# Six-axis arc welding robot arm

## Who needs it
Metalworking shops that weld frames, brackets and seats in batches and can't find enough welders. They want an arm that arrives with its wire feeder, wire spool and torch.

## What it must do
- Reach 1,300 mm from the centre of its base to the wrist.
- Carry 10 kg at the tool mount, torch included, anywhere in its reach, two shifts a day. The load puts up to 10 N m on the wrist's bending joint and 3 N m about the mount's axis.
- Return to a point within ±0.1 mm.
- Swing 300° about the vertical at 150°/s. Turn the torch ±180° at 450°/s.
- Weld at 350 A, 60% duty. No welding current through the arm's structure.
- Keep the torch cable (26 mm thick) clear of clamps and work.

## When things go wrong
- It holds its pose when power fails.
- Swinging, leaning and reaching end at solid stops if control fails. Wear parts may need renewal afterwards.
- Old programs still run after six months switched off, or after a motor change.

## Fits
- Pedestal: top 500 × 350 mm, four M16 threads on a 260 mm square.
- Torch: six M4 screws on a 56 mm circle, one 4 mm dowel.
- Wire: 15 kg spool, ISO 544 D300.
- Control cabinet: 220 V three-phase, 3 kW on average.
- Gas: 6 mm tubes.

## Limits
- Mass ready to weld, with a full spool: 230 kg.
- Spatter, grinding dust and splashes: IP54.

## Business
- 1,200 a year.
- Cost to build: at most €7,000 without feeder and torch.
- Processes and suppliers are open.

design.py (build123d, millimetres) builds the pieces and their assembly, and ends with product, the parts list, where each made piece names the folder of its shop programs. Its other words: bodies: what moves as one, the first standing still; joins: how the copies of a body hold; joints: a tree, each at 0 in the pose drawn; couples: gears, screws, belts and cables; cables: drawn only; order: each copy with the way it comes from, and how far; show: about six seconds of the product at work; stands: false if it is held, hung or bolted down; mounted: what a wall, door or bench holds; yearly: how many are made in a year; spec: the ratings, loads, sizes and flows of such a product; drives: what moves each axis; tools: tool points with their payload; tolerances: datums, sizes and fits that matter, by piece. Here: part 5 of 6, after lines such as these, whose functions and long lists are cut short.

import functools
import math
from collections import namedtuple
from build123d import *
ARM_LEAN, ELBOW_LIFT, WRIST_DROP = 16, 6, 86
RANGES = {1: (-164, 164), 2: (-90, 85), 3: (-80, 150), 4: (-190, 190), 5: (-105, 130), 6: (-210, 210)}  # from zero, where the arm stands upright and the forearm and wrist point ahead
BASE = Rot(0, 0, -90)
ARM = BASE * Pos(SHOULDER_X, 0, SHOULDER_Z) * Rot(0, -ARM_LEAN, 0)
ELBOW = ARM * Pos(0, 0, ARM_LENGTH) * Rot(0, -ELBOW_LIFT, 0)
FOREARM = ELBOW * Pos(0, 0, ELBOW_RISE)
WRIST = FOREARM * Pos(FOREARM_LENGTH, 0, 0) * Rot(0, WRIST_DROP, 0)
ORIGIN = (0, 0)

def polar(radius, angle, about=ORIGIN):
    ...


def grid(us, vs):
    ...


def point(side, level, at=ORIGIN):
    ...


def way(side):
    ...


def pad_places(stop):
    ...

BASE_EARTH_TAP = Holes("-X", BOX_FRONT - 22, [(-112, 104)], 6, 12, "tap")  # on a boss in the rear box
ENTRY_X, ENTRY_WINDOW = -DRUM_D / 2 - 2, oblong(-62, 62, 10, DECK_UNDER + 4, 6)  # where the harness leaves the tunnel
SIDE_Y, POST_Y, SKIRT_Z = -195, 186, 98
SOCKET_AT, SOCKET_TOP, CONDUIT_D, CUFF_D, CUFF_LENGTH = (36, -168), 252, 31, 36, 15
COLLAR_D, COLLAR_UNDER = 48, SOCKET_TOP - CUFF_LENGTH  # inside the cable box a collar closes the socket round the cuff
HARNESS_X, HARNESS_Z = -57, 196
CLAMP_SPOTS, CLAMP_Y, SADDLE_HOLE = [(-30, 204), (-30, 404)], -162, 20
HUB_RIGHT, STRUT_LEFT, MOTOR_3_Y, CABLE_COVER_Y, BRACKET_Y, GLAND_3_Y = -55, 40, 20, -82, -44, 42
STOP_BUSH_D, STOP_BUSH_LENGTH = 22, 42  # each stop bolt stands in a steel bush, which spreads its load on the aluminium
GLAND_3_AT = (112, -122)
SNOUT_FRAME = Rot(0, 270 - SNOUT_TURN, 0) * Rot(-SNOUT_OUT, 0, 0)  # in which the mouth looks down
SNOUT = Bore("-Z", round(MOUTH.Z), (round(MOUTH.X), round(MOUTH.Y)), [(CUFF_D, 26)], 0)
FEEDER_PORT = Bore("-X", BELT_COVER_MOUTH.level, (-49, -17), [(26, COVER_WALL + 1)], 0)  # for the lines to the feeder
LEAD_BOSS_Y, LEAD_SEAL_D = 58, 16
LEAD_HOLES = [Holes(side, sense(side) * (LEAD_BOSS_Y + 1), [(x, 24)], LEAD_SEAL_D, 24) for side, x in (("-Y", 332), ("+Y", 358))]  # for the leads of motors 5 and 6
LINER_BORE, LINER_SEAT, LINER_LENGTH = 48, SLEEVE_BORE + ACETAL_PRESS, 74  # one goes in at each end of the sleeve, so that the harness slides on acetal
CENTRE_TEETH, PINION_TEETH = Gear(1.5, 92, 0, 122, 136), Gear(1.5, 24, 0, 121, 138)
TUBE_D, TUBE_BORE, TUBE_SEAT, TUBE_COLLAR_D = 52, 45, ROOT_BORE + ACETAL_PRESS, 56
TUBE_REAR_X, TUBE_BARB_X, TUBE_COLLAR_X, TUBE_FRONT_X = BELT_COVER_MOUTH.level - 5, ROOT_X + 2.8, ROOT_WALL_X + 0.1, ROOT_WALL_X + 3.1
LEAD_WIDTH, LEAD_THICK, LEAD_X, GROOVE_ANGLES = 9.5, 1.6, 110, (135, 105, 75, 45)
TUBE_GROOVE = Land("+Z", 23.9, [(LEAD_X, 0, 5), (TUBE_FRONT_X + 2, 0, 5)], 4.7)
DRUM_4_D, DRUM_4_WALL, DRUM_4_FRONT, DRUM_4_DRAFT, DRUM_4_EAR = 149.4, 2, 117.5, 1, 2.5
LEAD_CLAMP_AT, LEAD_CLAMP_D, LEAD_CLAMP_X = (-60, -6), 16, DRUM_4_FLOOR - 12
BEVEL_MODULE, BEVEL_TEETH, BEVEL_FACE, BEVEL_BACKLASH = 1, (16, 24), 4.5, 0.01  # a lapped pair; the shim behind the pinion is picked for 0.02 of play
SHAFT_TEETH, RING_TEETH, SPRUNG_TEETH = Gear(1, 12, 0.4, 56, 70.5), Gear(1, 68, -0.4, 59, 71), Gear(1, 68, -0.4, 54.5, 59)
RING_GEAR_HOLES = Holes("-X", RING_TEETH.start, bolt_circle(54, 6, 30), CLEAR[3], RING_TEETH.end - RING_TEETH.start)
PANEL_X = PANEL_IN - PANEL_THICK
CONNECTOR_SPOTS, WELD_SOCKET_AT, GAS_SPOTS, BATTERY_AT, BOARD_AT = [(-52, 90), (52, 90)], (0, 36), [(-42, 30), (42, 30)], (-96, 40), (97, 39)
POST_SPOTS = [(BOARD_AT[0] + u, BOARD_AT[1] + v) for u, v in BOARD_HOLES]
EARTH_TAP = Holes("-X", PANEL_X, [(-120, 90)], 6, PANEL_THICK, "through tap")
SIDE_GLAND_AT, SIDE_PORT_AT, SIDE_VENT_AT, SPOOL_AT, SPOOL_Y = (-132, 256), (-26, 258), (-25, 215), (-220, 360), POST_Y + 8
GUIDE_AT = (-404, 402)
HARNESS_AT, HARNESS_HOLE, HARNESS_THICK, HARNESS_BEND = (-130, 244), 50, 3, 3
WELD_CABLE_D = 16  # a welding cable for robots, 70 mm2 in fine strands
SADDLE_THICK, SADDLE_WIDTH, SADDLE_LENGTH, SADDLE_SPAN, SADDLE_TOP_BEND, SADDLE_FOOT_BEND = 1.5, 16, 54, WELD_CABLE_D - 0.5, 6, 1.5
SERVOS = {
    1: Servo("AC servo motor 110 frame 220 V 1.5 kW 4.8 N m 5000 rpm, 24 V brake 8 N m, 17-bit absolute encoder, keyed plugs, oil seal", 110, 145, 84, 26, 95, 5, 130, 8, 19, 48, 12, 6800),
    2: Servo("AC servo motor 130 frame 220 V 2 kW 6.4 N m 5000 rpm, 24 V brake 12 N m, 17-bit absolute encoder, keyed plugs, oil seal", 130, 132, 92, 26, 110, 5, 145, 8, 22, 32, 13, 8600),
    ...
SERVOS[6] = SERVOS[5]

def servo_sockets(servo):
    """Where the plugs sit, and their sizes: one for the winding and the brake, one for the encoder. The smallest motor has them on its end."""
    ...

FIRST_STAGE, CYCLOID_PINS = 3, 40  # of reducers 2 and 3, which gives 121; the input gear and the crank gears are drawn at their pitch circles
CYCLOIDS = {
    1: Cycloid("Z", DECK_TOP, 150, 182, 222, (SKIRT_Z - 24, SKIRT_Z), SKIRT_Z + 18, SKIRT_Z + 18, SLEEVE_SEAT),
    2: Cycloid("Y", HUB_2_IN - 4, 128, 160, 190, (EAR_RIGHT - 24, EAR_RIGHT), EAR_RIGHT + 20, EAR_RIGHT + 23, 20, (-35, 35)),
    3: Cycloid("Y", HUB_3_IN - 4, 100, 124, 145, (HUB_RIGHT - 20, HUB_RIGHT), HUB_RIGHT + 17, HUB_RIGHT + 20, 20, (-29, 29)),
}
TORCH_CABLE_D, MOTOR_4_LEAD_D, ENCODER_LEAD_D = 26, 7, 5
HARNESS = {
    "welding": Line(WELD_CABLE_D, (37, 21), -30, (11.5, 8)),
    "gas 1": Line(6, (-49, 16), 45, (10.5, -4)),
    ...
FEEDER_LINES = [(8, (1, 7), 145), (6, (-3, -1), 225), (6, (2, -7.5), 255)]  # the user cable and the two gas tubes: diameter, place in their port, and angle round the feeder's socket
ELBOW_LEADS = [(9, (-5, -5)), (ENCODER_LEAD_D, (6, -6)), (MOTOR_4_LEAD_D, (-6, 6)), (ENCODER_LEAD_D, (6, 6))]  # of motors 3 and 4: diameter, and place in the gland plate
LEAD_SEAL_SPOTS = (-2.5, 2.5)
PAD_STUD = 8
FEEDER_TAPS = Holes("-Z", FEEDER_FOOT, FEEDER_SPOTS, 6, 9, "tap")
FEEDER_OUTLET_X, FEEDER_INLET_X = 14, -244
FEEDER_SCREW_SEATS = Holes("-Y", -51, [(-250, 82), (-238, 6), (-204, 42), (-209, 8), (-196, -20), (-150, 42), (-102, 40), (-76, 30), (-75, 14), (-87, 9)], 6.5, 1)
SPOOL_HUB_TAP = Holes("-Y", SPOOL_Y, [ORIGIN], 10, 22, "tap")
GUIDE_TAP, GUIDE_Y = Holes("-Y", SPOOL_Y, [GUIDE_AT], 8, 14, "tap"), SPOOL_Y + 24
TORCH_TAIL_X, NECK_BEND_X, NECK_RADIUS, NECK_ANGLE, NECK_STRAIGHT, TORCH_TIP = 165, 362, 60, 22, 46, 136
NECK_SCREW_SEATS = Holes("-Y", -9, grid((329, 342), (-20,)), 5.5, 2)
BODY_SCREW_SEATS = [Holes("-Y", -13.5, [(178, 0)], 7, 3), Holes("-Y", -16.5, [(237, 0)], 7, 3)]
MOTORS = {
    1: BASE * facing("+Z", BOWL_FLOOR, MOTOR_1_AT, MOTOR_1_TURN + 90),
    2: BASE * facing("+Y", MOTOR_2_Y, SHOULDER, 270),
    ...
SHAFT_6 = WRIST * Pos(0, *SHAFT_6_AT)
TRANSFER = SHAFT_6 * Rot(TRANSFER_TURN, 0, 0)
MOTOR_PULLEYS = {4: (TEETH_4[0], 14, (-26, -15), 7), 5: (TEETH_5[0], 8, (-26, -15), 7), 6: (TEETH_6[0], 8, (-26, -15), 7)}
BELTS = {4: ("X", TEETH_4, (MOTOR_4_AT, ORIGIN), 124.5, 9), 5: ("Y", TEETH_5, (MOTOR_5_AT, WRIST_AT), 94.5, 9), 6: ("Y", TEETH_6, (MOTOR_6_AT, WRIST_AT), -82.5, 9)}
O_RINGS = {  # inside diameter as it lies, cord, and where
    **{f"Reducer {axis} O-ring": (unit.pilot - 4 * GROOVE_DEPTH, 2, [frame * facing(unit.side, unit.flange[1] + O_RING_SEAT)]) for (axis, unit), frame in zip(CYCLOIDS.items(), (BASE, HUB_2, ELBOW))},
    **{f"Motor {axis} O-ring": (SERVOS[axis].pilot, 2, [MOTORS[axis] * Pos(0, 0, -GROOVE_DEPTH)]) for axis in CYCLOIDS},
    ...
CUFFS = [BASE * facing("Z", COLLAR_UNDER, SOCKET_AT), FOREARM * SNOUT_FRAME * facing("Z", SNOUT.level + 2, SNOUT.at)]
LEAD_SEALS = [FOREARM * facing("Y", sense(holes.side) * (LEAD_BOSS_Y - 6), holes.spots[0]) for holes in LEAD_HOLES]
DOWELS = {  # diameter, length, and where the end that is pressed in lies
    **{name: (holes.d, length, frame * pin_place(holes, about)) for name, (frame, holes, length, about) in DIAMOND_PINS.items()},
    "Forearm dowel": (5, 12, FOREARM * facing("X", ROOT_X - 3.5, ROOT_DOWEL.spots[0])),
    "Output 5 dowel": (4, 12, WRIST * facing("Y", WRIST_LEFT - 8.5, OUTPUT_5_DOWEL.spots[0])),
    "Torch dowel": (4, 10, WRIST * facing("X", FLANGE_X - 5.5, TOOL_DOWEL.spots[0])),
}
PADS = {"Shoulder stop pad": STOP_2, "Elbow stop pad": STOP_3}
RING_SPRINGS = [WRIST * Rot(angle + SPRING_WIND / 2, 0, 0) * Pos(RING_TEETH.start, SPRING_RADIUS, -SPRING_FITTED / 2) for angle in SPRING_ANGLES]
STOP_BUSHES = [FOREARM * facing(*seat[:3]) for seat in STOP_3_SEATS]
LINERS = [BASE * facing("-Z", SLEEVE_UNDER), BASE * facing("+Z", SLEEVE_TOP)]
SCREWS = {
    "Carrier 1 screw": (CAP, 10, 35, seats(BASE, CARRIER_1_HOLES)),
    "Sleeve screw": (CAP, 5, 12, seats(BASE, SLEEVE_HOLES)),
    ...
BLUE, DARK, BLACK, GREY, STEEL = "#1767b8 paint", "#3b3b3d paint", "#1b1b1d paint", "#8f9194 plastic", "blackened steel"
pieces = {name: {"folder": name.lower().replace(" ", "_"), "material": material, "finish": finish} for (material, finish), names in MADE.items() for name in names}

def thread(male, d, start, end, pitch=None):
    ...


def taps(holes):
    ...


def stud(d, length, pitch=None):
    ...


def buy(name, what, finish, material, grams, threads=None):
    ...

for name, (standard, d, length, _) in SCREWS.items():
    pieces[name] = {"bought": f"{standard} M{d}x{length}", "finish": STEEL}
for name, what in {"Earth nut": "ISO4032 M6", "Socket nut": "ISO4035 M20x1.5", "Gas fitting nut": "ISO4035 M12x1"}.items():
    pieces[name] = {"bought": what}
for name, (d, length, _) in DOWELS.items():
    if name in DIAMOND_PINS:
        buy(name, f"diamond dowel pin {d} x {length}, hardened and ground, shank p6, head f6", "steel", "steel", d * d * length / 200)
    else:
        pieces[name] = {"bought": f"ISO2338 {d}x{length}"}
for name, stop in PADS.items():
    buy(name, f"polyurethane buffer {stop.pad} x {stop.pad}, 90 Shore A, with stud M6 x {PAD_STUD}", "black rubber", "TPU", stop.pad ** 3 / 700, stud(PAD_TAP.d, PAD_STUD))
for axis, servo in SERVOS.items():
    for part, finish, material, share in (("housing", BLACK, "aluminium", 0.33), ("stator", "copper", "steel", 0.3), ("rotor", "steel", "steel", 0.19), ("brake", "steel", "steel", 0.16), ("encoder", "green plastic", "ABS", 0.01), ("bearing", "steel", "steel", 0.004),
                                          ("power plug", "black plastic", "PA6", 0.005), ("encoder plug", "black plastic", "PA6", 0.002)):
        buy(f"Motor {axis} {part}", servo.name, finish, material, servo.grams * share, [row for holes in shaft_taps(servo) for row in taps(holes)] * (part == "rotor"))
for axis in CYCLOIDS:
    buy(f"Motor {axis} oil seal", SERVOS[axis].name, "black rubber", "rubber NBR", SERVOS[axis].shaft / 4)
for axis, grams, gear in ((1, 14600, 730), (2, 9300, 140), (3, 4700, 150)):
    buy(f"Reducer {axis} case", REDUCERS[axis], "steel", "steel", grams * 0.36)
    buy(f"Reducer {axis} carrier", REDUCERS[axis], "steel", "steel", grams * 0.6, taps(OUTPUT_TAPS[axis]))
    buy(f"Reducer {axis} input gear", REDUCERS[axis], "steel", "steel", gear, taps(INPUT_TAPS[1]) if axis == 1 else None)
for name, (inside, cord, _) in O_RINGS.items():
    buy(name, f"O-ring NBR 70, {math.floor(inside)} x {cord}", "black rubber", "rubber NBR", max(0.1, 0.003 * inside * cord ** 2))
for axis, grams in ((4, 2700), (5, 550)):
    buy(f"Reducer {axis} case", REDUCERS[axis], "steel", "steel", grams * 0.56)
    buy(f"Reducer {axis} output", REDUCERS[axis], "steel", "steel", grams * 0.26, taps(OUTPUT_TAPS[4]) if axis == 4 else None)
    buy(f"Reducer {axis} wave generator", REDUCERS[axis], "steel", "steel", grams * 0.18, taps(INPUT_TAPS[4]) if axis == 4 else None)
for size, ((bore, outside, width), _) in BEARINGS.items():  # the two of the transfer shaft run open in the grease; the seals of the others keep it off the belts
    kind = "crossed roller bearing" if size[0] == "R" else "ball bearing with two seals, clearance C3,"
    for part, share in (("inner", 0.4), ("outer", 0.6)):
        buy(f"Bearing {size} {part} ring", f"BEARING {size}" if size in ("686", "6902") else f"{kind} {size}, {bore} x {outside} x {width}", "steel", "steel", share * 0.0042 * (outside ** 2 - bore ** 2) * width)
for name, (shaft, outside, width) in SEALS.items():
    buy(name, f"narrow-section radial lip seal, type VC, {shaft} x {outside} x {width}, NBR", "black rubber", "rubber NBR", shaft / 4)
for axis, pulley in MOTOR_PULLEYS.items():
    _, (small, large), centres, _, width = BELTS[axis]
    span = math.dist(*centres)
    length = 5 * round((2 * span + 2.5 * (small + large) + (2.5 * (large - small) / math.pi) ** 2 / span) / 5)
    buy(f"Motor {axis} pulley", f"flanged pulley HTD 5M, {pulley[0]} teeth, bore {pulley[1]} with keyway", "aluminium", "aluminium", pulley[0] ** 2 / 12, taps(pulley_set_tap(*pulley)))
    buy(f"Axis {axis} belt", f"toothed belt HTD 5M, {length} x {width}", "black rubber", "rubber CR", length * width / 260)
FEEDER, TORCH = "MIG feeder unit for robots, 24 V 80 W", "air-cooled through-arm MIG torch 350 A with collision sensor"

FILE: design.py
for row in [
    ("Bevel pinion", "straight bevel gear, module 1, 16 teeth, bore 6, hardened, lapped with its wheel", "steel", "steel", 8),
    ("Bevel wheel", "straight bevel gear, module 1, 24 teeth, bore 12, hardened, lapped with its pinion", "steel", "steel", 20),
    ("Shaft 5 key", "parallel key DIN 6885 A 2 x 2 x 6", "steel", "steel", 0.2),
    ("Generator key", "parallel key DIN 6885 A 2 x 2 x 6", "steel", "steel", 0.2),
    ("Shaft 5 spacer", "ground spacer for inner rings 8.1 x 12 x 1.5", "steel", "steel", 0.7),
    ("Shaft 6 spacer", "ground spacer for inner rings 8.1 x 12 x 6", "steel", "steel", 2.9),
    ("Pinion shim", "shim ring 8.1 x 12, from a set of 0.1 to 0.5", "steel", "steel", 0.1),
    ("Transfer shaft shim", "shim ring 10.5 x 12.9, from a set of 0.1 to 0.5", "steel", "steel", 0.1),
    ("Spring pin", "spring pin ISO 8752 2 x 12", STEEL, "steel", 0.2),
    ("Wheel spring pin", "spring pin ISO 8752 2 x 18", STEEL, "steel", 0.3),
    ("Ring gear spacer", "hardened spacer sleeve 3.1 x 4 x 2.6", "steel", "steel", 0.1),
    ("Shaft 6 key", "parallel key DIN 6885 A 2 x 2 x 6", "steel", "steel", 0.2),
    ("Shaft 5 washer", "shaft end washer 3.2 x 12 x 1", STEEL, "steel", 0.8),
    ("Shaft 6 washer", "shaft end washer 3.2 x 12 x 1", STEEL, "steel", 0.8),
    ("Stop ring", "polyurethane ring 24 x 36 x 16, 90 Shore A", "black rubber", "TPU", 11),
    ("Grease inlet plug with thread sealant", "taper plug DIN 906 M10 x 1", STEEL, "steel", 4, stud(10, 8, 1)),
    ("Grease plug", "screw plug DIN 908 M10 x 1 with captive sealing ring", STEEL, "steel", 7, stud(10, 8, 1)),
    ("Power connector", "keyed bulkhead connector Han-Modular 10 B with gasket, three CD modules: 9 contacts of 40 A, 12 of 10 A and earth, 830 V", "#9a9c9e paint", "aluminium", 190),
    ("Signal connector", "keyed bulkhead connector Han 10 B with gasket, 42 contacts and earth, 250 V 10 A", "#9a9c9e paint", "aluminium", 190),
    ("Welding socket", "insulated welding cable socket 50-70, 400 A", "black plastic", "brass", 110, stud(20, 16, 1.5)),
    ("Gas fitting", "push-in bulkhead union for 6 mm tube", "nickel", "brass", 22, stud(12, 14, 1)),
    ("Cable gland", "cable gland M32 x 1.5 for 13 to 21 mm", "#b8babc plastic", "PA6", 32, stud(32, 12, 1.5)),
    ("Gland nut", "lock nut M32 x 1.5", "nickel", "brass", 11, [thread(False, 32, (0, 0, 0), (0, 0, 4), 1.5)]),
    ("Blanking plug", "blind grommet 14", "black rubber", "rubber EPDM", 1),
    ("Torch cable grommet", "grommet 60, groove 4, with a wiping lip for a tube of 52", GREY, "rubber NBR", 10),
    ("Feeder line grommet", "split membrane grommet 26, groove 4, pierced 8, 6 and 6", "black rubber", "rubber EPDM", 6),
    ("Conduit cuff", "push-in cuff 36 for corrugated conduit 31", "black rubber", "rubber EPDM", 5),
    ("Lead seal", "split sealing insert 16 for two flat leads 9.5 x 1.6", "black rubber", "rubber EPDM", 2),
    ("Lead clamp", "slotted insert 16 for four flat leads 9.5 x 1.6", "black rubber", "rubber EPDM", 2),
    ("Lead sleeve", "thin-wall heat-shrink sleeve for 52, 138 long", "black plastic", "PET", 9),
    ("Cable entry", "split cable entry block 124 x 26, pierced for ten lines of 5 to 16", "black rubber", "rubber EPDM", 45),
    ("Harness grommet", "split membrane grommet 50, groove 3, pierced for nine lines of 5 to 14", "black rubber", "rubber EPDM", 17),
    ("Lead grommet", "split membrane grommet 30, groove 2, pierced 9, 7, 5 and 5", "black rubber", "rubber EPDM", 7),
    ("Board post", "hexagon spacer M3 x 8, male and female", "nickel", "brass", 1.5, stud(3, 3) + [thread(False, 3, (0, 0, 8), (0, 0, 1))]),
    ("Encoder battery", "encoder battery pack 3.6 V 5.2 Ah, two ER14505 with fuse and keyed plug", "black plastic", "ABS", 55),
    ("Feeder case", FEEDER, "#a9abad paint", "aluminium", 2300),
    ("Feeder case screw", FEEDER, STEEL, "steel", 0.7),
    ("Feeder foot", FEEDER, "black plastic", "PA6-GF30", 90, taps(FEEDER_TAPS)),
    ("Feeder motor", FEEDER, BLACK, "steel", 1200),
    ("Feeder knob", FEEDER, "black plastic", "PA6", 40),
    ("Feeder socket", FEEDER, "#77797b plastic", "brass", 420),
    ("Spool hub", "braked spool hub 50 mm", "black plastic", "PA6", 420, taps(SPOOL_HUB_TAP) + [thread(True, 40, (0, SPOOL_Y + 113, 0), (0, SPOOL_Y + 129, 0), 3)]),
    ("Wire guide", "insulating wire guide with quick coupling for a liner", "#3b3b3d plastic", "PA6-GF30", 75, taps(GUIDE_TAP)),
    ("Spool nut", "nut M40 x 3 for a spool hub", "black plastic", "PA6", 50, [thread(False, 40, (0, SPOOL_Y + 113, 0), (0, SPOOL_Y + 129, 0), 3)]),
    ("Spool", "spool D300 with 15 kg of 1.2 mm welding wire", GREY, "PS", 700),
    ("Wire coil", "spool D300 with 15 kg of 1.2 mm welding wire", "stainless steel", "steel", 15000),
    ("Torch mount", TORCH, "#5d5f62 paint", "aluminium", 420),
    ("Torch insulator", TORCH, "#3b3b3d plastic", "bakelite", 13),
    ("Torch body", TORCH, "#d9b59a paint", "brass", 380),
    ("Collision sensor", TORCH, "#77797b paint", "aluminium", 260),
    ("Torch boot", TORCH, "#77797b plastic", "rubber EPDM", 60),
    ("Neck clamp", TORCH, "#d9b59a paint", "brass", 150),
    ("Neck clamp screw", TORCH, STEEL, "steel", 0.5),
    ("Torch body screw", TORCH, STEEL, "steel", 1),
    ("Torch neck", TORCH, "#3b3b3d plastic", "copper", 110),
    ("Tip holder", TORCH, "copper", "copper", 70),
    ("Nozzle insulator", TORCH, "#3b3b3d plastic", "bakelite", 5),
    ("Gas nozzle", TORCH, "nickel", "copper", 65),
]:
    buy(*row)

COUNTS = {
    **{name: len(row[3]) for name, row in SCREWS.items()},
    "Conduit cuff": len(CUFFS), "Lead seal": len(LEAD_SEALS), "Cheek gasket": 2, "Grease port O-ring": len(O_RINGS["Grease port O-ring"][2]), "Gas fitting": len(GAS_SPOTS), "Gas fitting nut": len(GAS_SPOTS), "Board post": len(POST_SPOTS), "Saddle clamp": len(CLAMP_SPOTS),
    "Sleeve liner": len(LINERS), "Stop bush": len(STOP_BUSHES), "Ring gear spring": len(RING_SPRINGS), "Ring gear spacer": len(RING_GEAR_HOLES.spots), "Feeder case screw": len(FEEDER_SCREW_SEATS.spots), "Neck clamp screw": len(NECK_SCREW_SEATS.spots), "Torch body screw": len(BODY_SCREW_SEATS), **{name: 2 for name in PADS},
    **{f"Motor {axis} bearing": 2 for axis in SERVOS},
}


def copies(*names):
    """Every copy of these pieces; a name that ends in a number is that one copy."""
    return [copy for name in names for copy in ([name] if name not in pieces else [f"{name}-{k + 1}" for k in range(COUNTS.get(name, 1))])]


def inner(size, *numbers):
    return [f"Bearing {size} inner ring-{k}" for k in numbers or (1,)]


def outer(size, *numbers):
    return [f"Bearing {size} outer ring-{k}" for k in numbers or (1,)]


def still(*axes):
    """What stands still in these motors."""
    return [f"Motor {axis} {part}" for axis in axes for part in ("housing", "stator", "brake", "encoder", "bearing", "power plug", "encoder plug")] + [f"Motor {axis} oil seal" for axis in axes if axis in CYCLOIDS]


FEEDER_PARTS = ["Feeder case", "Feeder case screw", "Feeder foot", "Feeder motor", "Feeder knob", "Feeder socket"]
TORCH_PARTS = [name for name, piece in pieces.items() if piece.get("bought") == TORCH]
bodies = {name: copies(*members) for name, members in {
    "base": ["Base"],
    "turret": ["Turret", "Reducer 1 case", "Reducer 1 O-ring", "Case 1 screw", *outer("6814"), "Sleeve seal", *still(1, 2), "Motor 1 O-ring", "Motor 2 O-ring", "Motor 1 screw", "Motor 2 screw", "Reducer 2 case", "Reducer 2 O-ring", "Case 2 screw",
               "Stop bolt with thread lock", "Stop ring", "Harness plate", "Harness plate screw with thread lock", "Harness grommet",
               "Grease plug-1", "Grease plug-5", "Conduit cuff-1", "Turret lid", "Lid screw with thread lock", "Side plate", "Side plate screw with thread lock", "Cable gland", "Gland nut", "Blanking plug",
               "Spool bracket", "Spool bracket screw", "Spool hub", "Spool hub screw with thread lock", "Spool nut", "Spool", "Wire coil", "Wire guide", "Wire guide screw"],
    "lower arm": ["Lower arm", "Reducer 2 carrier", "Reducer 3 carrier", "Shoulder hub screw", "Elbow hub screw", "Grease port O-ring-1", "Grease port O-ring-2", "Grease plug-2", "Grease plug-3", "Saddle clamp", "Saddle screw with thread lock", "Shoulder dowel", "Elbow dowel", *PADS],
    "elbow": ["Elbow housing", "Reducer 3 case", "Reducer 3 O-ring", "Case 3 screw", *still(3, 4), "Motor 3 O-ring", "Motor 3 screw", "Motor 4 screw", "Motor 4 plate", "Motor 4 plate screw with thread lock", "Axis 4 belt", "Reducer 4 case", "Case 4 screw",
              *outer("6817"), "Seal ring", "Seal ring screw", "Axis 4 seal", "Stop bush", "Elbow stop bolt with thread lock", "Grease plug-4", "Belt cover", "Belt cover gasket", "Belt cover screw with thread lock", "Torch cable grommet", "Feeder line grommet",
              "Lead drum", "Lead clamp", "Lead drum screw with thread lock",
              "Cable cover", "Cable cover gasket", "Conduit cuff-2", "Cable cover screw with thread lock",
              "Gland plate", "Gland plate screw with thread lock", "Lead grommet", "Feeder bracket", "Feeder bracket screw with thread lock", "Feeder screw with thread lock", *FEEDER_PARTS],
    "forearm": ["Forearm", "Reducer 4 output", "Output hub", *inner("6817"), "Output 4 dowel", "Forearm dowel", "Root ring", "Forearm screw with thread lock", "Guide tube", "Lead sleeve", *still(5, 6), "Wrist motor plate-1", "Wrist motor plate-2", "Motor 5 screw", "Motor 6 screw",
                "Motor 5 plate screw with thread lock", "Motor 6 plate screw with thread lock", "Axis 5 belt", "Axis 6 belt", "Reducer 5 case", "Reducer 5 O-ring", "Input cap", "Input cap screw with thread lock", *outer("608", 1, 2), *outer("6809"),
                "Lead seal", "Cheek gasket", "Right cheek cover", "Right cover screw with thread lock", "Left cheek cover", "Left cover screw with thread lock"],
    "wrist": ["Wrist body", "Reducer 5 output", "Output 5 screw with thread lock", "Output 5 dowel", "Trunnion", "Trunnion screw with thread lock", *inner("6809"), *outer("608", 3, 4), *outer("686"), *outer("6902"), *outer("RB6013"), "Shaft cap", "Shaft cap screw",
              "Trunnion O-ring", "Shaft cap O-ring", "Transfer shaft shim", "Bearing plate O-ring", "Inner wrist seal", "Bearing plate", "Bearing plate screw with thread lock", "Flange seal", "Wrist grease plug with thread sealant"],
    "flange": ["Tool flange", *inner("RB6013"), "Ring gear", "Sprung ring gear", "Ring gear spring", "Ring gear spacer", "Ring gear screw with thread lock", "Torch dowel", "Torch screw", *TORCH_PARTS],
    "centre gear": ["Centre gear", "Reducer 1 input gear", "Centre gear screw with thread lock", *inner("6814")],
    "rotor 1": ["Motor 1 rotor", "Motor pinion", "Pinion set screw with thread lock"],
    "rotor 2": ["Motor 2 rotor", "Reducer 2 input gear", "Input gear screw with thread lock-1"],
    "rotor 3": ["Motor 3 rotor", "Reducer 3 input gear", "Input gear screw with thread lock-2"],
    **{f"rotor {axis}": [f"Motor {axis} rotor", f"Motor {axis} pulley", f"Pulley set screw with thread lock-{axis - 3}"] for axis in MOTOR_PULLEYS},
    "input 4": ["Reducer 4 wave generator", "Axis 4 pulley", "Pulley 4 screw with thread lock"],
    "input 5": ["Reducer 5 wave generator", "Axis 5 input shaft", *inner("608", 1, 2), "Shaft 5 spacer", "Generator key", "Shaft 5 key", "Axis 5 pulley", "Shaft 5 washer", "Shaft 5 end screw with thread lock"],
    "input 6": ["Axis 6 input shaft", "Bevel pinion", "Spring pin-1", *inner("608", 3, 4), "Pinion shim", "Shaft 6 spacer", "Shaft 6 key", "Axis 6 pulley", "Shaft 6 washer", "Shaft 6 end screw with thread lock"],
    "transfer shaft": ["Transfer shaft", "Bevel wheel", "Wheel spring pin", *inner("686"), *inner("6902")],
}.items()}


def toward(frame, direction):
    return [round(v, 6) for v in (frame * Pos(way(direction) if isinstance(direction, str) else direction)).position - frame.position]


def hinge(name, on, moves, frame, side, span=None):
    return {"name": name, "type": "hinge", "on": on, "moves": moves, "at": list(frame.position), "axis": toward(frame, side), **({"range": list(span)} if span else {})}


def from_pose(axis, pose=0):
    return [end - pose for end in RANGES[axis]]


# The ranges are the controller's, which also keeps the torch and the feeder off the turret; the stops of axes 1 to 3 stand just beyond them.
joints = [
    hinge("axis 1", "base", "turret", BASE, "Z", from_pose(1)),
    hinge("axis 2", "turret", "lower arm", ARM, "-Y", from_pose(2, ARM_LEAN)),
    hinge("axis 3", "lower arm", "elbow", ELBOW, "-Y", from_pose(3, ELBOW_LIFT)),
    hinge("axis 4", "elbow", "forearm", FOREARM, "X", from_pose(4)),
    hinge("axis 5", "forearm", "wrist", WRIST, "Y", from_pose(5, WRIST_DROP)),
    hinge("axis 6", "wrist", "flange", WRIST, "X", from_pose(6)),
    hinge("centre gear", "turret", "centre gear", BASE, "Z"),
    *[hinge(f"rotor {axis}", on, f"rotor {axis}", MOTORS[axis], "Z") for axis, on in zip(MOTORS, ("turret", "turret", "elbow", "elbow", "forearm", "forearm"))],
    hinge("input 4", "elbow", "input 4", FOREARM, "X"),
    hinge("input 5", "forearm", "input 5", WRIST, "Y"),
    hinge("input 6", "wrist", "input 6", WRIST, "-Y"),
    hinge("transfer shaft", "wrist", "transfer shaft", SHAFT_6, "X"),
]


def couple(follows, drive, pair, **how):
    return {"follows": follows, "drive": drive, "between": copies(*pair), **how}

# Belt 6 crosses axis 5, so motor 6 also turns 48/14 as far as that axis does; its couple leaves this share out
couples = [
    couple("centre gear", "axis 1", ("Reducer 1 input gear", "Reducer 1 carrier"), ratio=32.54, unit=True),
    couple("rotor 1", "centre gear", ("Motor pinion", "Centre gear"), ratio=-CENTRE_TEETH.teeth / PINION_TEETH.teeth),
    couple("rotor 2", "axis 2", ("Reducer 2 input gear", "Reducer 2 carrier"), ratio=-(1 + FIRST_STAGE * CYCLOID_PINS), unit=True),
    couple("rotor 3", "axis 3", ("Reducer 3 input gear", "Reducer 3 carrier"), ratio=1 + FIRST_STAGE * CYCLOID_PINS, unit=True),
    couple("input 4", "axis 4", ("Reducer 4 wave generator", "Reducer 4 output"), ratio=-50, unit=True),
    couple("input 5", "axis 5", ("Reducer 5 wave generator", "Reducer 5 output"), ratio=-50, unit=True),
    couple("transfer shaft", "axis 6", ("Transfer shaft", "Ring gear-1"), ratio=-RING_TEETH.teeth / SHAFT_TEETH.teeth),
    couple("input 6", "transfer shaft", ("Bevel pinion", "Bevel wheel"), ratio=-BEVEL_TEETH[1] / BEVEL_TEETH[0]),
    *[couple(f"rotor {axis}", f"input {axis}", (f"Motor {axis} pulley", f"Axis {axis} pulley"), belt=f"Axis {axis} belt-1") for axis in BELTS],
]
# Each rating is the lower of what the motor gives and what its gearing bears; the drivers limit the peaks.
# Motors 5 and 6 lie in the sealed forearm; each loses some 10 W, its brake included, and its plate conducts that heat into the casting.
RATINGS = {1: (460, 1225, 169), 2: (412, 1029, 169), 3: (167, 412, 169), 4: (70, 210, 280), 5: (17, 39, 240), 6: (12, 24, 520)}  # N m lasting and at peak, degrees a second
drives = [{"joint": f"axis {axis}", "by": copies(f"Motor {axis} stator", f"Motor {axis} rotor"), "rated": rated, "peak": peak, "speed": speed, "brake": True, **({"with": "axis 5"} if axis == 6 else {})} for axis, (rated, peak, speed) in RATINGS.items()]
# Bearings 6814, 6809, 6902 and 686 go in where no tool reaches their outer rings, so those slip into their seats; all but the 6902, which its shaft holds on a shoulder, go in with retaining compound.
joins = [copies(a, b) + ["press"] for a, b in [
    ("Sleeve seal", "Turret"), ("Axis 4 seal", "Seal ring"), ("Inner wrist seal", "Wrist body"), ("Flange seal", "Bearing plate"), ("Guide tube", "Forearm"),
    ("Conduit cuff-1", "Turret"), ("Conduit cuff-2", "Cable cover"), ("Lead seal-1", "Forearm"), ("Lead seal-2", "Forearm"),
    ("Cable entry", "Base"), ("Lead sleeve", "Guide tube"), ("Lead clamp", "Lead drum"), ("Feeder line grommet", "Belt cover"), ("Lead grommet", "Gland plate"), ("Harness grommet", "Harness plate"), ("Stop ring", "Stop bolt with thread lock-1"),
    *[(liner, "Cable sleeve") for liner in copies("Sleeve liner")], *[(bush, "Elbow housing") for bush in copies("Stop bush")],
    (*inner("6814"), "Centre gear"), (*inner("6817"), "Output hub"), (*outer("6817"), "Elbow housing"), (*inner("6809"), "Trunnion"), (*inner("6902"), "Transfer shaft"), (*inner("686"), "Transfer shaft"),
    *[(ring, "Input cap") for ring in outer("608", 1, 2)], *[(ring, "Trunnion") for ring in outer("608", 3, 4)],
    *[(ring, "Axis 5 input shaft") for ring in inner("608", 1, 2)], *[(ring, "Axis 6 input shaft") for ring in inner("608", 3, 4)],
    ("Bevel pinion", "Axis 6 input shaft"), ("Bevel wheel", "Transfer shaft"), ("Spring pin-1", "Axis 6 input shaft"), ("Wheel spring pin", "Transfer shaft"), ("Reducer 5 wave generator", "Axis 5 input shaft"),
    *zip(DOWELS, ("Base", "Lower arm", "Lower arm", "Output hub", "Output hub", "Wrist body", "Tool flange")),
]] + [copies("Guide tube", "Forearm") + ["snap"]] + [copies(*outer(size), seat) + ["glue"] for size, seat in (("6814", "Turret"), ("6809", "Forearm"), ("686", "Shaft cap"))]


def put(frame, side, travel, *names):
    return {"put": copies(*names), "from": toward(frame, side), "travel": travel}


def drive_in(name):
    _, _, length, places = SCREWS[name.rsplit("-", 1)[0]]
    return put(places[int(name.partition("-")[2] or 1) - 1], "Z", length + 2, name)


def press_in(name):
    _, length, place = DOWELS[name]
    return put(place, "Z", length, name)


def stretch_on(name):
    """An O-ring is stretched over its spigot and a belt slipped over its pulleys, which the order calls wound."""
    return {"put": copies(name), "in_place": "wound"}


def group(name, first, *steps):
    return {"group": name, "steps": [{"put": copies(*first)}, *steps]}


def both(size, number=1):
    return inner(size, number) + outer(size, number)


def motor(axis):
    return [*still(axis), f"Motor {axis} rotor"]


def cycloid(axis):
    return [f"Reducer {axis} case", f"Reducer {axis} carrier"]


def belt_motor(axis, plate):
    """The motor is screwed to its plate and takes its pulley on the bench."""
    return group(f"motor {axis}", motor(axis), put(MOTORS[axis], "-Z", 40, plate), drive_in(f"Motor {axis} screw"), put(MOTORS[axis], "-Z", 30, f"Motor {axis} pulley"), drive_in(f"Pulley set screw with thread lock-{axis - 3}"))


order = [
    {"put": copies("Base")}, press_in("Carrier 1 dowel"), put(BASE, "Z", 8, "Grease port O-ring-3"), put(BASE, "Y", 14, "Grease inlet plug with thread sealant"), put(BASE, "-X", 150, "Cable entry"),
    group("centre gear", ["Reducer 1 input gear"], put(BASE, "Z", 10, "Centre gear"), drive_in("Centre gear screw with thread lock"), put(BASE, "Z", 12, *both("6814"))),  # the bearing is pressed on over an anvil, away from the reducer
    group("reducer 1", cycloid(1), stretch_on("Reducer 1 O-ring"), put(BASE, "Z", 40, "@centre gear")),
    group("turret", ["Turret"], put(BASE, "-Z", 70, "Sleeve seal"), put(BASE, "-Z", 60, "@reducer 1"), drive_in("Case 1 screw"), drive_in("Stop bolt with thread lock-1"), put(BASE, "-Z", 20, "Stop ring")),
    group("sleeve", ["Cable sleeve"], stretch_on("Sleeve O-ring"), put(BASE, "-Z", LINER_LENGTH + 2, "Sleeve liner-1")),
    put(BASE, "Z", 115, "@turret"), drive_in("Carrier 1 screw"), put(BASE, "-Z", 180, "@sleeve"), drive_in("Sleeve screw"), put(BASE, "Z", 200, "Sleeve liner-2"), put(BASE, "Z", 14, "Grease plug-5"),
    group("harness plate", ["Harness plate"], put(BASE, "X", 8, "Harness grommet")),
    {"put": ["@harness plate"], "path": [[0, 0, 2], toward(BASE, (0, 32, 0)), [0, 0, 110]]}, drive_in("Harness plate screw with thread lock"),
    group("motor 1", motor(1), put(BASE, "-Z", 55, "Motor 1 O-ring"), put(BASE, "-Z", 36, "Motor pinion"), drive_in("Pinion set screw with thread lock")),
    {"put": ["@motor 1"], "path": [[0, 0, 60], toward(BASE, (0, 5, 0)), [0, 0, 370]]}, drive_in("Motor 1 screw"),
    group("reducer 2", cycloid(2), stretch_on("Reducer 2 O-ring")),
    put(BASE, "-Y", 200, "@reducer 2"), drive_in("Case 2 screw"), drive_in("Stop bolt with thread lock-2"), drive_in("Stop bolt with thread lock-3"), put(BASE, "Z", 14, "Grease plug-1"),
    group("motor 2", motor(2), put(BASE, "-Y", 55, "Motor 2 O-ring"), put(BASE, "-Y", 45, "Reducer 2 input gear"), drive_in("Input gear screw with thread lock-1")),
    put(BASE, "Y", 250, "@motor 2"), drive_in("Motor 2 screw"),
    group("lower arm", ["Lower arm"], put(BASE, "Y", 40, "Grease port O-ring-1", "Grease port O-ring-2"), press_in("Shoulder dowel"), press_in("Elbow dowel"),
          *[put(ARM * place, "Z", PAD_STUD + 2, f"{name}-{k + 1}") for name, stop in PADS.items() for k, place in enumerate(pad_places(stop))]),
    put(BASE, "-Y", 150, "@lower arm"), drive_in("Shoulder hub screw"),
    group("reducer 3", cycloid(3), stretch_on("Reducer 3 O-ring")),
    group("motor 3", motor(3), put(BASE, "-Y", 55, "Motor 3 O-ring"), put(BASE, "-Y", 45, "Reducer 3 input gear"), drive_in("Input gear screw with thread lock-2")),
    group("output hub", ["Output hub"], put(FOREARM, "-X", 40, *both("6817")), press_in("Output 4 dowel"), press_in("Forearm dowel")),
    group("seal ring", ["Seal ring"], put(FOREARM, "X", 8, "Axis 4 seal")),
    belt_motor(4, "Motor 4 plate"),
    group("elbow", ["Elbow housing"],
          put(BASE, "-Y", 60, "@reducer 3"), drive_in("Case 3 screw"), put(BASE, "-Y", STOP_BUSH_LENGTH + 2, "Stop bush"), drive_in("Elbow stop bolt with thread lock"), put(FOREARM, "-Z", 14, "Grease plug-4"),
          put(BASE, "Y", 100, "@motor 3"), drive_in("Motor 3 screw"),
          put(FOREARM, "-X", 135, "Reducer 4 case", "Reducer 4 output", "Reducer 4 wave generator"), drive_in("Case 4 screw"), put(FOREARM, "-X", 50, "Axis 4 pulley"), drive_in("Pulley 4 screw with thread lock"),
          put(FOREARM, "X", 50, "@output hub"), put(FOREARM, "X", 25, "@seal ring"), drive_in("Seal ring screw"),
          put(FOREARM, "X", 160, "@motor 4"), stretch_on("Axis 4 belt"), drive_in("Motor 4 plate screw with thread lock")),
    put(BASE, "Y", 60, "@elbow"), drive_in("Elbow hub screw"), put(BASE, "-Y", 12, "Grease plug-2", "Grease plug-3"),
    put(FOREARM, "X", 20, "Forearm"), {"put": copies("Root ring"), "path": [toward(FOREARM, (48, 0, 0)), toward(FOREARM, (0, 0, -130))]}, drive_in("Forearm screw with thread lock"),
    group("guide tube", ["Guide tube"], put(FOREARM, "-X", 205, "Lead sleeve")),
    put(FOREARM, "X", 680, "@guide tube"), put(FOREARM, "-X", 66, "Lead drum"), drive_in("Lead drum screw with thread lock"), put(FOREARM, "-X", 40, "Lead clamp"),
    group("transfer shaft", ["Transfer shaft"], put(WRIST, "X", 34, *both("6902")), put(WRIST, "-X", 60, "Bevel wheel"), put(TRANSFER, "Z", 20, "Wheel spring pin"), put(WRIST, "-X", 8, *both("686"))),
    group("bearing plate", ["Bearing plate"], put(WRIST, "X", 8, "Flange seal"), put(WRIST, "-X", 6, "Bearing plate O-ring")),
    group("shaft cap", ["Shaft cap"], stretch_on("Shaft cap O-ring"), put(WRIST, "X", 8, "Transfer shaft shim")),
    group("flange", ["Tool flange"], put(WRIST, "-X", 50, "@bearing plate"), put(WRIST, "-X", 38, *both("RB6013")), put(WRIST, "-X", 26, "Ring gear"), put(WRIST, "-X", 14, "Ring gear spring"),
          put(WRIST, "-X", 12, "Sprung ring gear"), put(WRIST, "-X", 12, "Ring gear spacer"), drive_in("Ring gear screw with thread lock"), press_in("Torch dowel")),
    group("wrist", ["Wrist body"], put(WRIST, "X", 40, "Inner wrist seal"), put(WRIST, "-X", 120, "@transfer shaft"), put(WRIST, "-X", 18, "@shaft cap"), drive_in("Shaft cap screw"), put(WRIST, "X", 42, "@flange"), drive_in("Bearing plate screw with thread lock"),
          put(WRIST, "-Y", 4, "Trunnion O-ring"), drive_in("Wrist grease plug with thread sealant-1"), drive_in("Wrist grease plug with thread sealant-2")),
    put(FOREARM, "X", 130, "@wrist"),
    put(FOREARM, "Y", 30, "Reducer 5 O-ring"), put(FOREARM, "Y", 40, "Reducer 5 case", "Reducer 5 output"), press_in("Output 5 dowel"), drive_in("Output 5 screw with thread lock"),
    group("input 5", ["Input cap"], put(FOREARM, "-Y", 12, *both("608", 1)), put(FOREARM, "-Y", 30, "Axis 5 input shaft"), put(FOREARM, "Y", 20, "Shaft 5 spacer"), put(FOREARM, "Y", 16, *both("608", 2)),
          put(FOREARM, "X", 5, "Generator key"), put(FOREARM, "-Y", 10, "Reducer 5 wave generator"),
          put(FOREARM, "X", 5, "Shaft 5 key"), put(FOREARM, "Y", 12, "Axis 5 pulley"), put(FOREARM, "Y", 6, "Shaft 5 washer"), drive_in("Shaft 5 end screw with thread lock")),
    put(FOREARM, "Y", 25, "@input 5"), drive_in("Input cap screw with thread lock"),
    group("input 6", ["Axis 6 input shaft"], put(WRIST, "Y", 12, "Bevel pinion"), put(WRIST, "Z", 14, "Spring pin-1"), put(WRIST, "-Y", 30, "Pinion shim")),
    group("trunnion", ["Trunnion"], put(WRIST, "Y", 18, *both("6809")), put(WRIST, "Y", 14, *both("608", 3)), put(WRIST, "Y", 36, "@input 6"),
          put(WRIST, "-Y", 22, "Shaft 6 spacer"), put(WRIST, "-Y", 16, *both("608", 4)), put(WRIST, "X", 5, "Shaft 6 key")),
    put(WRIST, "-Y", 32, "@trunnion"), drive_in("Trunnion screw with thread lock"), put(WRIST, "-Y", 12, "Axis 6 pulley"), put(WRIST, "-Y", 6, "Shaft 6 washer"), drive_in("Shaft 6 end screw with thread lock"),
    belt_motor(5, "Wrist motor plate-1"), put(FOREARM, "Y", 140, "@motor 5"), stretch_on("Axis 5 belt"), drive_in("Motor 5 plate screw with thread lock"),
    belt_motor(6, "Wrist motor plate-2"), put(FOREARM, "-Y", 140, "@motor 6"), stretch_on("Axis 6 belt"), drive_in("Motor 6 plate screw with thread lock"),
    put(FOREARM, "-Y", 36, "Lead seal-1"), put(FOREARM, "Y", 45, "Lead seal-2"), put(FOREARM, "-Y", 20, "Cheek gasket-1"), put(FOREARM, "Y", 20, "Cheek gasket-2"),
    put(FOREARM, "-Y", 20, "Right cheek cover"), drive_in("Right cover screw with thread lock"), put(FOREARM, "Y", 20, "Left cheek cover"), drive_in("Left cover screw with thread lock"),
    group("belt cover", ["Belt cover"], put(FOREARM, "-X", 10, "Torch cable grommet", "Feeder line grommet")),
    put(FOREARM, "-X", 5, "Belt cover gasket"), put(FOREARM, "-X", 32, "@belt cover"), drive_in("Belt cover screw with thread lock"),
    group("cable cover", ["Cable cover"], put(CUFFS[1], "-Z", 22, "Conduit cuff-2")),
    put(FOREARM, "-Y", 5, "Cable cover gasket"), put(FOREARM, "-Y", 60, "@cable cover"), drive_in("Cable cover screw with thread lock"), put(BASE, "Z", 18, "Conduit cuff-1"),
    group("gland plate", ["Gland plate"], put(FOREARM, "Y", 8, "Lead grommet")),
    put(FOREARM, "Y", 10, "@gland plate"), drive_in("Gland plate screw with thread lock"),
    group("connector plate", ["Connector plate"],
          put(BASE, "-X", 20, "Power connector", "Signal connector"), drive_in("Connector screw with thread lock"), put(BASE, "-X", 20, "Welding socket", "Gas fitting"), put(BASE, "X", 16, "Socket nut", "Gas fitting nut"),
          drive_in("Earth screw"), put(BASE, "X", 16, "Earth nut"), put(BASE, "X", 6, "Board post"), put(BASE, "X", 6, "Battery board"), drive_in("Board screw"), put(BASE, "X", 6, "Encoder battery"), drive_in("Battery screw with nylon patch")),
    drive_in("Base earth screw"), put(BASE, "-X", 5, "Connector gasket"), put(BASE, "-X", 30, "@connector plate"), drive_in("Connector plate screw with thread lock"),
    group("side plate", ["Side plate"], put(BASE, "-Y", 15, "Cable gland", "Blanking plug"), put(BASE, "Y", 12, "Gland nut")),
    put(BASE, "-Y", 15, "@side plate"), drive_in("Side plate screw with thread lock"), put(BASE, "Z", 10, "Turret lid"), drive_in("Lid screw with thread lock"),
    put(BASE, "-Y", 10, "Saddle clamp"), drive_in("Saddle screw with thread lock"),
    put(FOREARM, "-X", 60, "Feeder bracket"), drive_in("Feeder bracket screw with thread lock"), put(FOREARM, "Z", 120, *FEEDER_PARTS), drive_in("Feeder screw with thread lock"),
    group("spool bracket", ["Spool bracket"], put(BASE, "Y", 10, "Spool hub", "Wire guide"), drive_in("Spool hub screw with thread lock"), drive_in("Wire guide screw")),
    put(BASE, "Y", 20, "@spool bracket"), drive_in("Spool bracket screw"), put(BASE, "Y", 125, "Spool", "Wire coil"), put(BASE, "Y", 20, "Spool nut"),
    put(WRIST, "X", 10, *TORCH_PARTS), drive_in("Torch screw"),
]
FRAMES = {"base": BASE, "turret": BASE, "lower arm": ARM, "elbow": FOREARM, "forearm": FOREARM, "wrist": WRIST, "flange": WRIST}


def along(body, *stations):
    """Stations (x, y, z, and the way the cable heads) in a link's own frame."""
    frame = FRAMES[body]
    return [[body, [round(v, 2) for v in (frame * Pos(station[:3])).position], toward(frame, Vector(station[3:]).normalized())] for station in stations]


def round_bend(centre, spoke, heading, degrees=90):
    """Stations on an arc that starts at the end of the spoke with that heading."""
    spoke, ahead = Vector(spoke), Vector(heading) * Vector(spoke).length
    return [(*Vector(centre) + spoke * c + ahead * s, *ahead * c - spoke * s) for c, s in (polar(1, angle) for angle in range(0, degrees + 1, 30))]


def cable(d, finish, *runs):
    return {"d": d, "finish": finish, "through": [station for run in runs for station in run]}


ARCH_RADIUS, ARCH_Z, BOWL_TURN_X = 60, HARNESS_AT[1], -27


def from_base(name, start):
    """From the connector plate through the cable entry, under the deck, up the sleeve of axis 1, and in an arch toward the rear and on to the right."""
    d, entry, angle, (u, v) = HARNESS[name]
    radius, heading = 3.2 * d, Vector(polar(1, angle))
    rise = round_bend(Vector(u, v, d / 2 + 1 + radius) - heading * radius, (0, 0, -radius), heading)
    arch = round_bend((-ARCH_RADIUS, v, ARCH_Z - ARCH_RADIUS), (ARCH_RADIUS + u, 0, 0), (0, 0, 1)) + round_bend((-ARCH_RADIUS, -ARCH_RADIUS, ARCH_Z + u), (0, ARCH_RADIUS + v, 0), (-1, 0, 0))[1:]
    return along("base", (PANEL_X + 17, *start, 1, 0, 0), *[(ENTRY_X + more, *entry, 1, 0, 0) for more in (-3, 12)], *rise) + along("turret", *arch)


def past_grommet(name):
    u, v = HARNESS[name].sleeve
    return Vector(HARNESS_X + HARNESS_THICK + 3, HARNESS_AT[0] - v, ARCH_Z + u)


def to_grommet(name, start):
    """On from the arch, round toward the front and through the harness grommet."""
    u, v = HARNESS[name].sleeve
    bend = round_bend((-ARCH_RADIUS, HARNESS_AT[0] + ARCH_RADIUS, ARCH_Z + u), (-ARCH_RADIUS - v, 0, 0), (0, -1, 0))
    return from_base(name, start) + along("turret", *bend[1:], (*past_grommet(name), 1, 0, 0))


DIPS = {  # where each line for the conduit lies lowest, from the conduit's foot, and the angle at which it heads there
    "gas 1": ((-8, 17, -5), -40),
    "gas 2": ((-15, 22, -18), -50),
    "user": ((-6, 24, -18), -60),
    "power trunk": ((-31, 11, -14), -25),
    "signal trunk": ((-13, 11, -21), -35),
}


def to_socket(name, start):
    """Down through the cable box in two opposite bends, and up into the foot of the conduit."""
    (offset, angle), radius = DIPS[name], 3 * HARNESS[name].d
    first, dip = past_grommet(name), point("Z", COLLAR_UNDER, SOCKET_AT) + offset
    run, ahead, heading = dip - first, way("X"), Vector(polar(1, angle))
    middle = (*first + run / 2 + (ahead - heading) * run.length / 8, *run.normalized() * 4 - ahead - heading)
    return to_grommet(name, start) + along("turret", middle, *round_bend(dip + (0, 0, radius), (0, 0, -radius), heading, 60))


def to_bowl(name, start, radius):
    """From the grommet round toward the left, back into the bowl."""
    u, v = HARNESS[name].sleeve
    return to_grommet(name, start) + along("turret", *round_bend((BOWL_TURN_X, HARNESS_AT[0] - v + radius, ARCH_Z + u), (0, -radius, 0), (1, 0, 0)))


def to_motor(axis, body, lead, side=0):
    """Into the plug of the winding and brake, or of the encoder: from its left, its right or straight in."""
    socket, (length, _, height) = servo_sockets(SERVOS[axis])[lead]
    place = MOTORS[axis] * socket * Pos(side * length / 2, 0, height / (1 + abs(side)))
    return [[body, [round(v, 2) for v in place.position], toward(place, (-side, 0, abs(side) - 1))]]


def in_saddle(number):
    x, z = CLAMP_SPOTS[number]
    return [(x, CLAMP_Y - SADDLE_SPAN / 2, z + side * SADDLE_WIDTH / 2, 0, 0, 1) for side in (-1, 1)]


def in_snout(across=0, out=0):
    """Where the conduit ends in the cable cover."""
    place = SNOUT_FRAME * Pos(SNOUT.at[0] + across, SNOUT.at[1] - out, SNOUT.level + 18)
    return along("elbow", (*place.position, *toward(place, "Z")))


def through_strut(lead):
    """From the cable cover past the belt of axis 4 and out of the gland plate."""
    x, z = ELBOW_LEADS[lead][1]
    return in_snout(x, -z) + along("elbow", (111 + x, -101, -24 + z, 1, 0.36, 0.36), (140 + x, -62, -23 + z, 0.1, 1, -0.4), (134 + x, -22 + z, -72, -0.2, 0.4, -1),
                                   *[(GLAND_3_AT[0] + x, GLAND_3_Y + more, GLAND_3_AT[1] + z, 0, 1, 0) for more in (-8, 6)])


def in_drum(radius, start, end, about=ORIGIN):
    """Stations on an arc across axis 4, from one angle to another."""
    count, ahead = math.ceil(abs(end - start) / 30), math.copysign(90, end - start)
    return [(LEAD_X, *polar(radius, angle, about), 0, *polar(1, angle + ahead)) for angle in (start + (end - start) * k / count for k in range(count + 1))]


def through_axis_4(lead):
    """From the cable cover through the clamp, along the wall of the drum, in a loop onto the guide tube and back round it, then folded into its groove."""
    (y, z), across, loop, groove = LEAD_CLAMP_AT, (lead - 1.5) * LEAD_THICK, 330 - 14 * lead, GROOVE_ANGLES[lead]
    outer, inner = DRUM_4_D / 2 - 3.4 - lead * LEAD_THICK, TUBE_D / 2 + 1 + lead * LEAD_THICK
    clamp = [(98, -115, -26 + across, 0.6, 0.3, 1), (LEAD_X, -88, 14 + across, 0, 1, 0.6), *in_drum(12 + across, 90, 0, (y - 12, z + 12)), (LEAD_X, y + across, z - 10, 0, 0, -1)]
    rolling = in_drum(outer, 220, loop) + in_drum((outer - inner) / 2, loop, loop + 180, polar((outer + inner) / 2, loop))[1:]
    lying = [(x, *polar(TUBE_GROOVE.level + LEAD_THICK / 2, groove), 1, 0, 0) for x in (LEAD_X + 8 + lead, TUBE_FRONT_X + 2)]
    return in_snout(across) + along("elbow", *clamp, *rolling) + along("forearm", *in_drum(inner, loop, groove + 22 + lead)[1:], *lying)


def to_feeder(line):
    """From the cable cover behind the loops, through its grommet and past the feeder's socket."""
    _, (u, v), angle = FEEDER_LINES[line]
    (y, z), (y2, z2) = (FEEDER_PORT.at[0] + u, FEEDER_PORT.at[1] + v), polar(30, angle)
    return (in_snout(v, 6) + along("elbow", *round_bend((73, y - 26, z), (26, 0, 0), (0, 1, 0)),
                                   (FEEDER_PORT.level - 3, y, z, -1, 0, 0), (-14, y2, z2, -1, 0, 0), (-62, y2, z2, -1, 0, 0)))


def to_wrist_motor(axis, lead):
    """Through the lead seal into the pocket of the other belt, and round to the end of the motor."""
    holes, plug = LEAD_HOLES[axis - 5], to_motor(axis, "forearm", lead)
    (x, z), out, end = holes.spots[0], way(holes.side), (FOREARM.inverse() * Pos(plug[0][1])).position
    near, far = (point("Y", out.Y * LEAD_BOSS_Y, at) for at in ((x + LEAD_SEAL_SPOTS[lead == "encoder"], z), (end.X, end.Z)))
    return along("forearm", (near.X - 12, out.Y * 26, z, 1, out.Y * 0.8, 0), (*near - out * 12, *out), *round_bend((near + far) / 2, (near - far) / 2, out, 180)) + plug


RUBBER, CONDUIT, GAS_TUBE = "black rubber", "#333335 plastic", "#2d7fd0 plastic"
POWER, SIGNAL = CONNECTOR_SPOTS
# Supply, from the cabinet, which holds the drivers with their fuses, the brake outputs and the two-channel stop circuit that cuts them:
#   X1, power connector: three phases of 220 V for each motor. On contacts of 40 A, motors 1 and 2 take 9 A (27 A for a moment) by 2.5 mm2, and 3 takes 5 A (15 A) by 1.5 mm2;
#       on contacts of 10 A, 4 takes 2.8 A (8.4 A) by 0.75 mm2, and 5 and 6 take 1.2 A (3.6 A) by flat leads of 0.34 mm2. Each lead has six cores for 300 V: the phases, earth and the brake's pair.
#       The earth goes to the stud on the plate, from there to the base, and in each lead to its motor and link.
#   X2, signal connector, 35 of 42 contacts: 24 V, 2.6 A in all, to the six brakes, whose cores join the motors' leads; 5 V, 0.9 A and a serial pair for each encoder;
#       the 14-core user cable, with 24 V, 5 A for the feeder and its gas valve, and the loop of the collision sensor, which opens a stop input.
#   Encoder battery: 3.6 V, 0.3 mA through the diodes and fuse of the battery board to the encoders, whose leads take it along from X2.
#   Welding socket: 350 A at 60% duty, as the air-cooled torch allows, on 70 mm2 to the feeder (23 W a metre on average), and on through the torch cable; it returns by the work.
#       The feeder's foot, the torch insulator, the plastic spool and the wire guide keep it and the filler wire off the robot.
#   Gas: from the two fittings to the feeder's valve, and on through the torch cable.
# Each motor has a keyed plug for its winding and brake and one for its encoder. On axis 1 the lines are robot cables for 360 degrees of twist a metre. Between the cable entry
# and the harness grommet, or the gland of the welding cable, 540 to 680 of each lie free in the lined sleeve and an arch, which makes 305 degrees a metre at most.
# On axis 4 the flat leads of motors 5 and 6 bend and don't twist: held in the lead clamp and in the grooves of the guide tube, they roll in loops of R 17 to 22,
# which travel 52 to 61 degrees each way, and 45 degrees of each at least stay wrapped on the tube. Silicone shuts the grooves at the collar
# The conduit, 26 inside, takes two trunk cables for motors 3 to 6, the user cable and the gas tubes; they are drawn up to it and on from it
# The plugs between trunks and leads, under the turret lid and the cable cover, and the spare length behind the connector plate are left off
# Free lengths, against what the joints' whole ranges ask: conduit 455 over axis 2 (445) and 385 over axis 3 (365); welding cable 630 (610) and 525 (507);
# wire liner 1,600 (1,505), which hangs in a bow behind the robot; torch cable 820 (791). The last is held at its ends only, and twists over all its length.
# Places between the held ones only give the shape in which a cable hangs.
cables = [
    cable(CONDUIT_D, CONDUIT, along("turret", (*SOCKET_AT, COLLAR_UNDER, 0, 0, 1), (*SOCKET_AT, SOCKET_TOP, 0, 0, 1), (71, -206, 351, 1.04, -1, 1)),
          along("lower arm", (-23, -229, 29, 0.48, 0.28, 1), (-18, -161, 126, -0.66, 1.3, 1), (-46, -121, 200, -0.14, 0.14, 1), (-42, -126, 310, 0, 0, 1), (-38, -121, 440, 0, 0, 1),
                (-65, -138, 572, -0.04, -0.06, 1), (-21, -145, 675, 1.3, -0.05, 1)), in_snout()),
    cable(WELD_CABLE_D, CONDUIT, from_base("welding", WELD_SOCKET_AT),
          along("turret", (-126, -120, 268, -0.1, -1, 0), *[(SIDE_GLAND_AT[0], SIDE_Y + more, SIDE_GLAND_AT[1], 0, -1, 0) for more in (12, -28)],
                (-27, -316, 316, 1, 0.1, -0.04), (85, -355, 389, 0.64, 0.16, 1)),
          along("lower arm", (-27, -228, 79, -0.04, 0.4, 1), *in_saddle(0), (-32, -176, 304, 0, 0, 1), *in_saddle(1), (-30, -200, 501, 0.36, -0.1, 1)),
          along("elbow", (-11, -139, -32, 0.04, 0.8, 0.8), (-53, -23, 0, 0, 1, 0))),
    cable(15, "#8c1f28 plastic", along("turret", (GUIDE_AT[0], GUIDE_Y, GUIDE_AT[1] + 78, 0, 0, 1), (-630, 390, 710, -1, 0.6, 0.3), (-880, 445, 835, -1, -0.3, 1.3), (-910, 385, 965, 0.4, -1, 1.5)),
          along("elbow", (-625, 220, 110, 1, -0.7, -0.3), (FEEDER_INLET_X, 0, 0, 1, 0, 0))),
    cable(TORCH_CABLE_D, RUBBER, along("elbow", (FEEDER_OUTLET_X, 0, 0, 1, 0, 0), (120, 0, 0, 1, 0, 0)), along("forearm", (290, 0, 0, 1, 0, 0), (417, 0, 5, 1, 0, 0.4), (563, 0, 55, 1, 0, -0.18)), along("wrist", (22, 0, 5, 1, 0, 0.18)), along("flange", (TORCH_TAIL_X, 0, 0, 1, 0, 0))),
    *[cable(6, GAS_TUBE, to_socket(f"gas {k + 1}", at)) for k, at in enumerate(GAS_SPOTS)],
    cable(8, "grey plastic", to_socket("user", (SIGNAL[0] + 4, SIGNAL[1]))),
    *[cable(FEEDER_LINES[k][0], finish, to_feeder(k)) for k, finish in enumerate(("grey plastic", GAS_TUBE, GAS_TUBE))],
    cable(14, RUBBER, to_socket("power trunk", (POWER[0] + 22, POWER[1]))),
    cable(9, RUBBER, to_socket("signal trunk", (SIGNAL[0] - 22, SIGNAL[1]))),
    cable(12, RUBBER, to_bowl("power 1", (POWER[0] + 2, POWER[1]), 44), along("turret", (-14, -2, 276, -0.8, 1, 0.25)), to_motor(1, "turret", "power", 1)),
    cable(ENCODER_LEAD_D, RUBBER, to_bowl("encoder 1", (SIGNAL[0] - 10, SIGNAL[1] + 8), 28), along("turret", (-26, -20, 292, -0.4, 1, 0.9)), to_motor(1, "turret", "encoder", 1)),
    cable(12, RUBBER, to_bowl("power 2", (POWER[0] - 18, POWER[1]), 38), along("turret", (14, -14, 300, 0, 1, 1.3), (50, 76, 366, 0.8, 1, 0)), to_motor(2, "turret", "power", 1)),
    cable(ENCODER_LEAD_D, RUBBER, to_bowl("encoder 2", (SIGNAL[0] + 16, SIGNAL[1]), 24), along("turret", (-6, -20, 316, 0, 1, 1.6), (50, 120, 378, 0.8, 1, 0)), to_motor(2, "turret", "encoder", 1)),
    cable(ELBOW_LEADS[0][0], RUBBER, through_strut(0), along("elbow", (106, 98, -193, -0.1, 0.1, -1)), to_motor(3, "elbow", "power", -1)),
    cable(ELBOW_LEADS[1][0], RUBBER, through_strut(1), along("elbow", (104, 112, -186, -0.3, 0.36, -1), (57, 140, -267, -1, 0.1, -0.3)), to_motor(3, "elbow", "encoder", -1)),
    cable(ELBOW_LEADS[2][0], RUBBER, through_strut(2), along("elbow", (168, 108, -88, 1, 0.44, 0.4)), to_motor(4, "elbow", "power")),
    cable(ELBOW_LEADS[3][0], RUBBER, through_strut(3), along("elbow", (196, 108, -94, 1, 0.3, 0.4)), to_motor(4, "elbow", "encoder")),
    *[cable(LEAD_THICK, RUBBER, through_axis_4(k), to_wrist_motor(axis, lead)) for k, (axis, lead) in enumerate(grid((5, 6), ("power", "encoder")))],
    cable(4, "#b5c21c plastic", along("base", (PANEL_X + 16, POWER[0] - 28, POWER[1], 1, 0, 0), (PANEL_X + 36, -100, POWER[1], 0, -1, 0), (PANEL_X + 16, *EARTH_TAP.spots[0], -1, 0, 0))),
    cable(4, "#b5c21c plastic", along("base", (PANEL_X + 12, *polar(3, 270, EARTH_TAP.spots[0]), 0.3, 0, -1), (PANEL_X + 32, -116, 70, 1, 0.2, 0), (BASE_EARTH_TAP.level - 3, *polar(5, 270, BASE_EARTH_TAP.spots[0]), 0, 0, 1))),
    cable(3, RUBBER, along("base", (PANEL_X + 20, BATTERY_AT[0], BATTERY_AT[1] + 18, 1, 0, 0), (PANEL_X + 46, 0, 62, 0, 1, 0), (PANEL_X + 20, BOARD_AT[0] - 22, BOARD_AT[1], -1, 0, 0))),
    cable(4, RUBBER, along("base", (PANEL_X + 20, BOARD_AT[0] + 22, BOARD_AT[1], 1, 0, 0), (PANEL_X + 44, 100, 66, 0, -0.7, 1), (PANEL_X + 16, SIGNAL[0] + 28, SIGNAL[1], -1, 0, 0))),
]
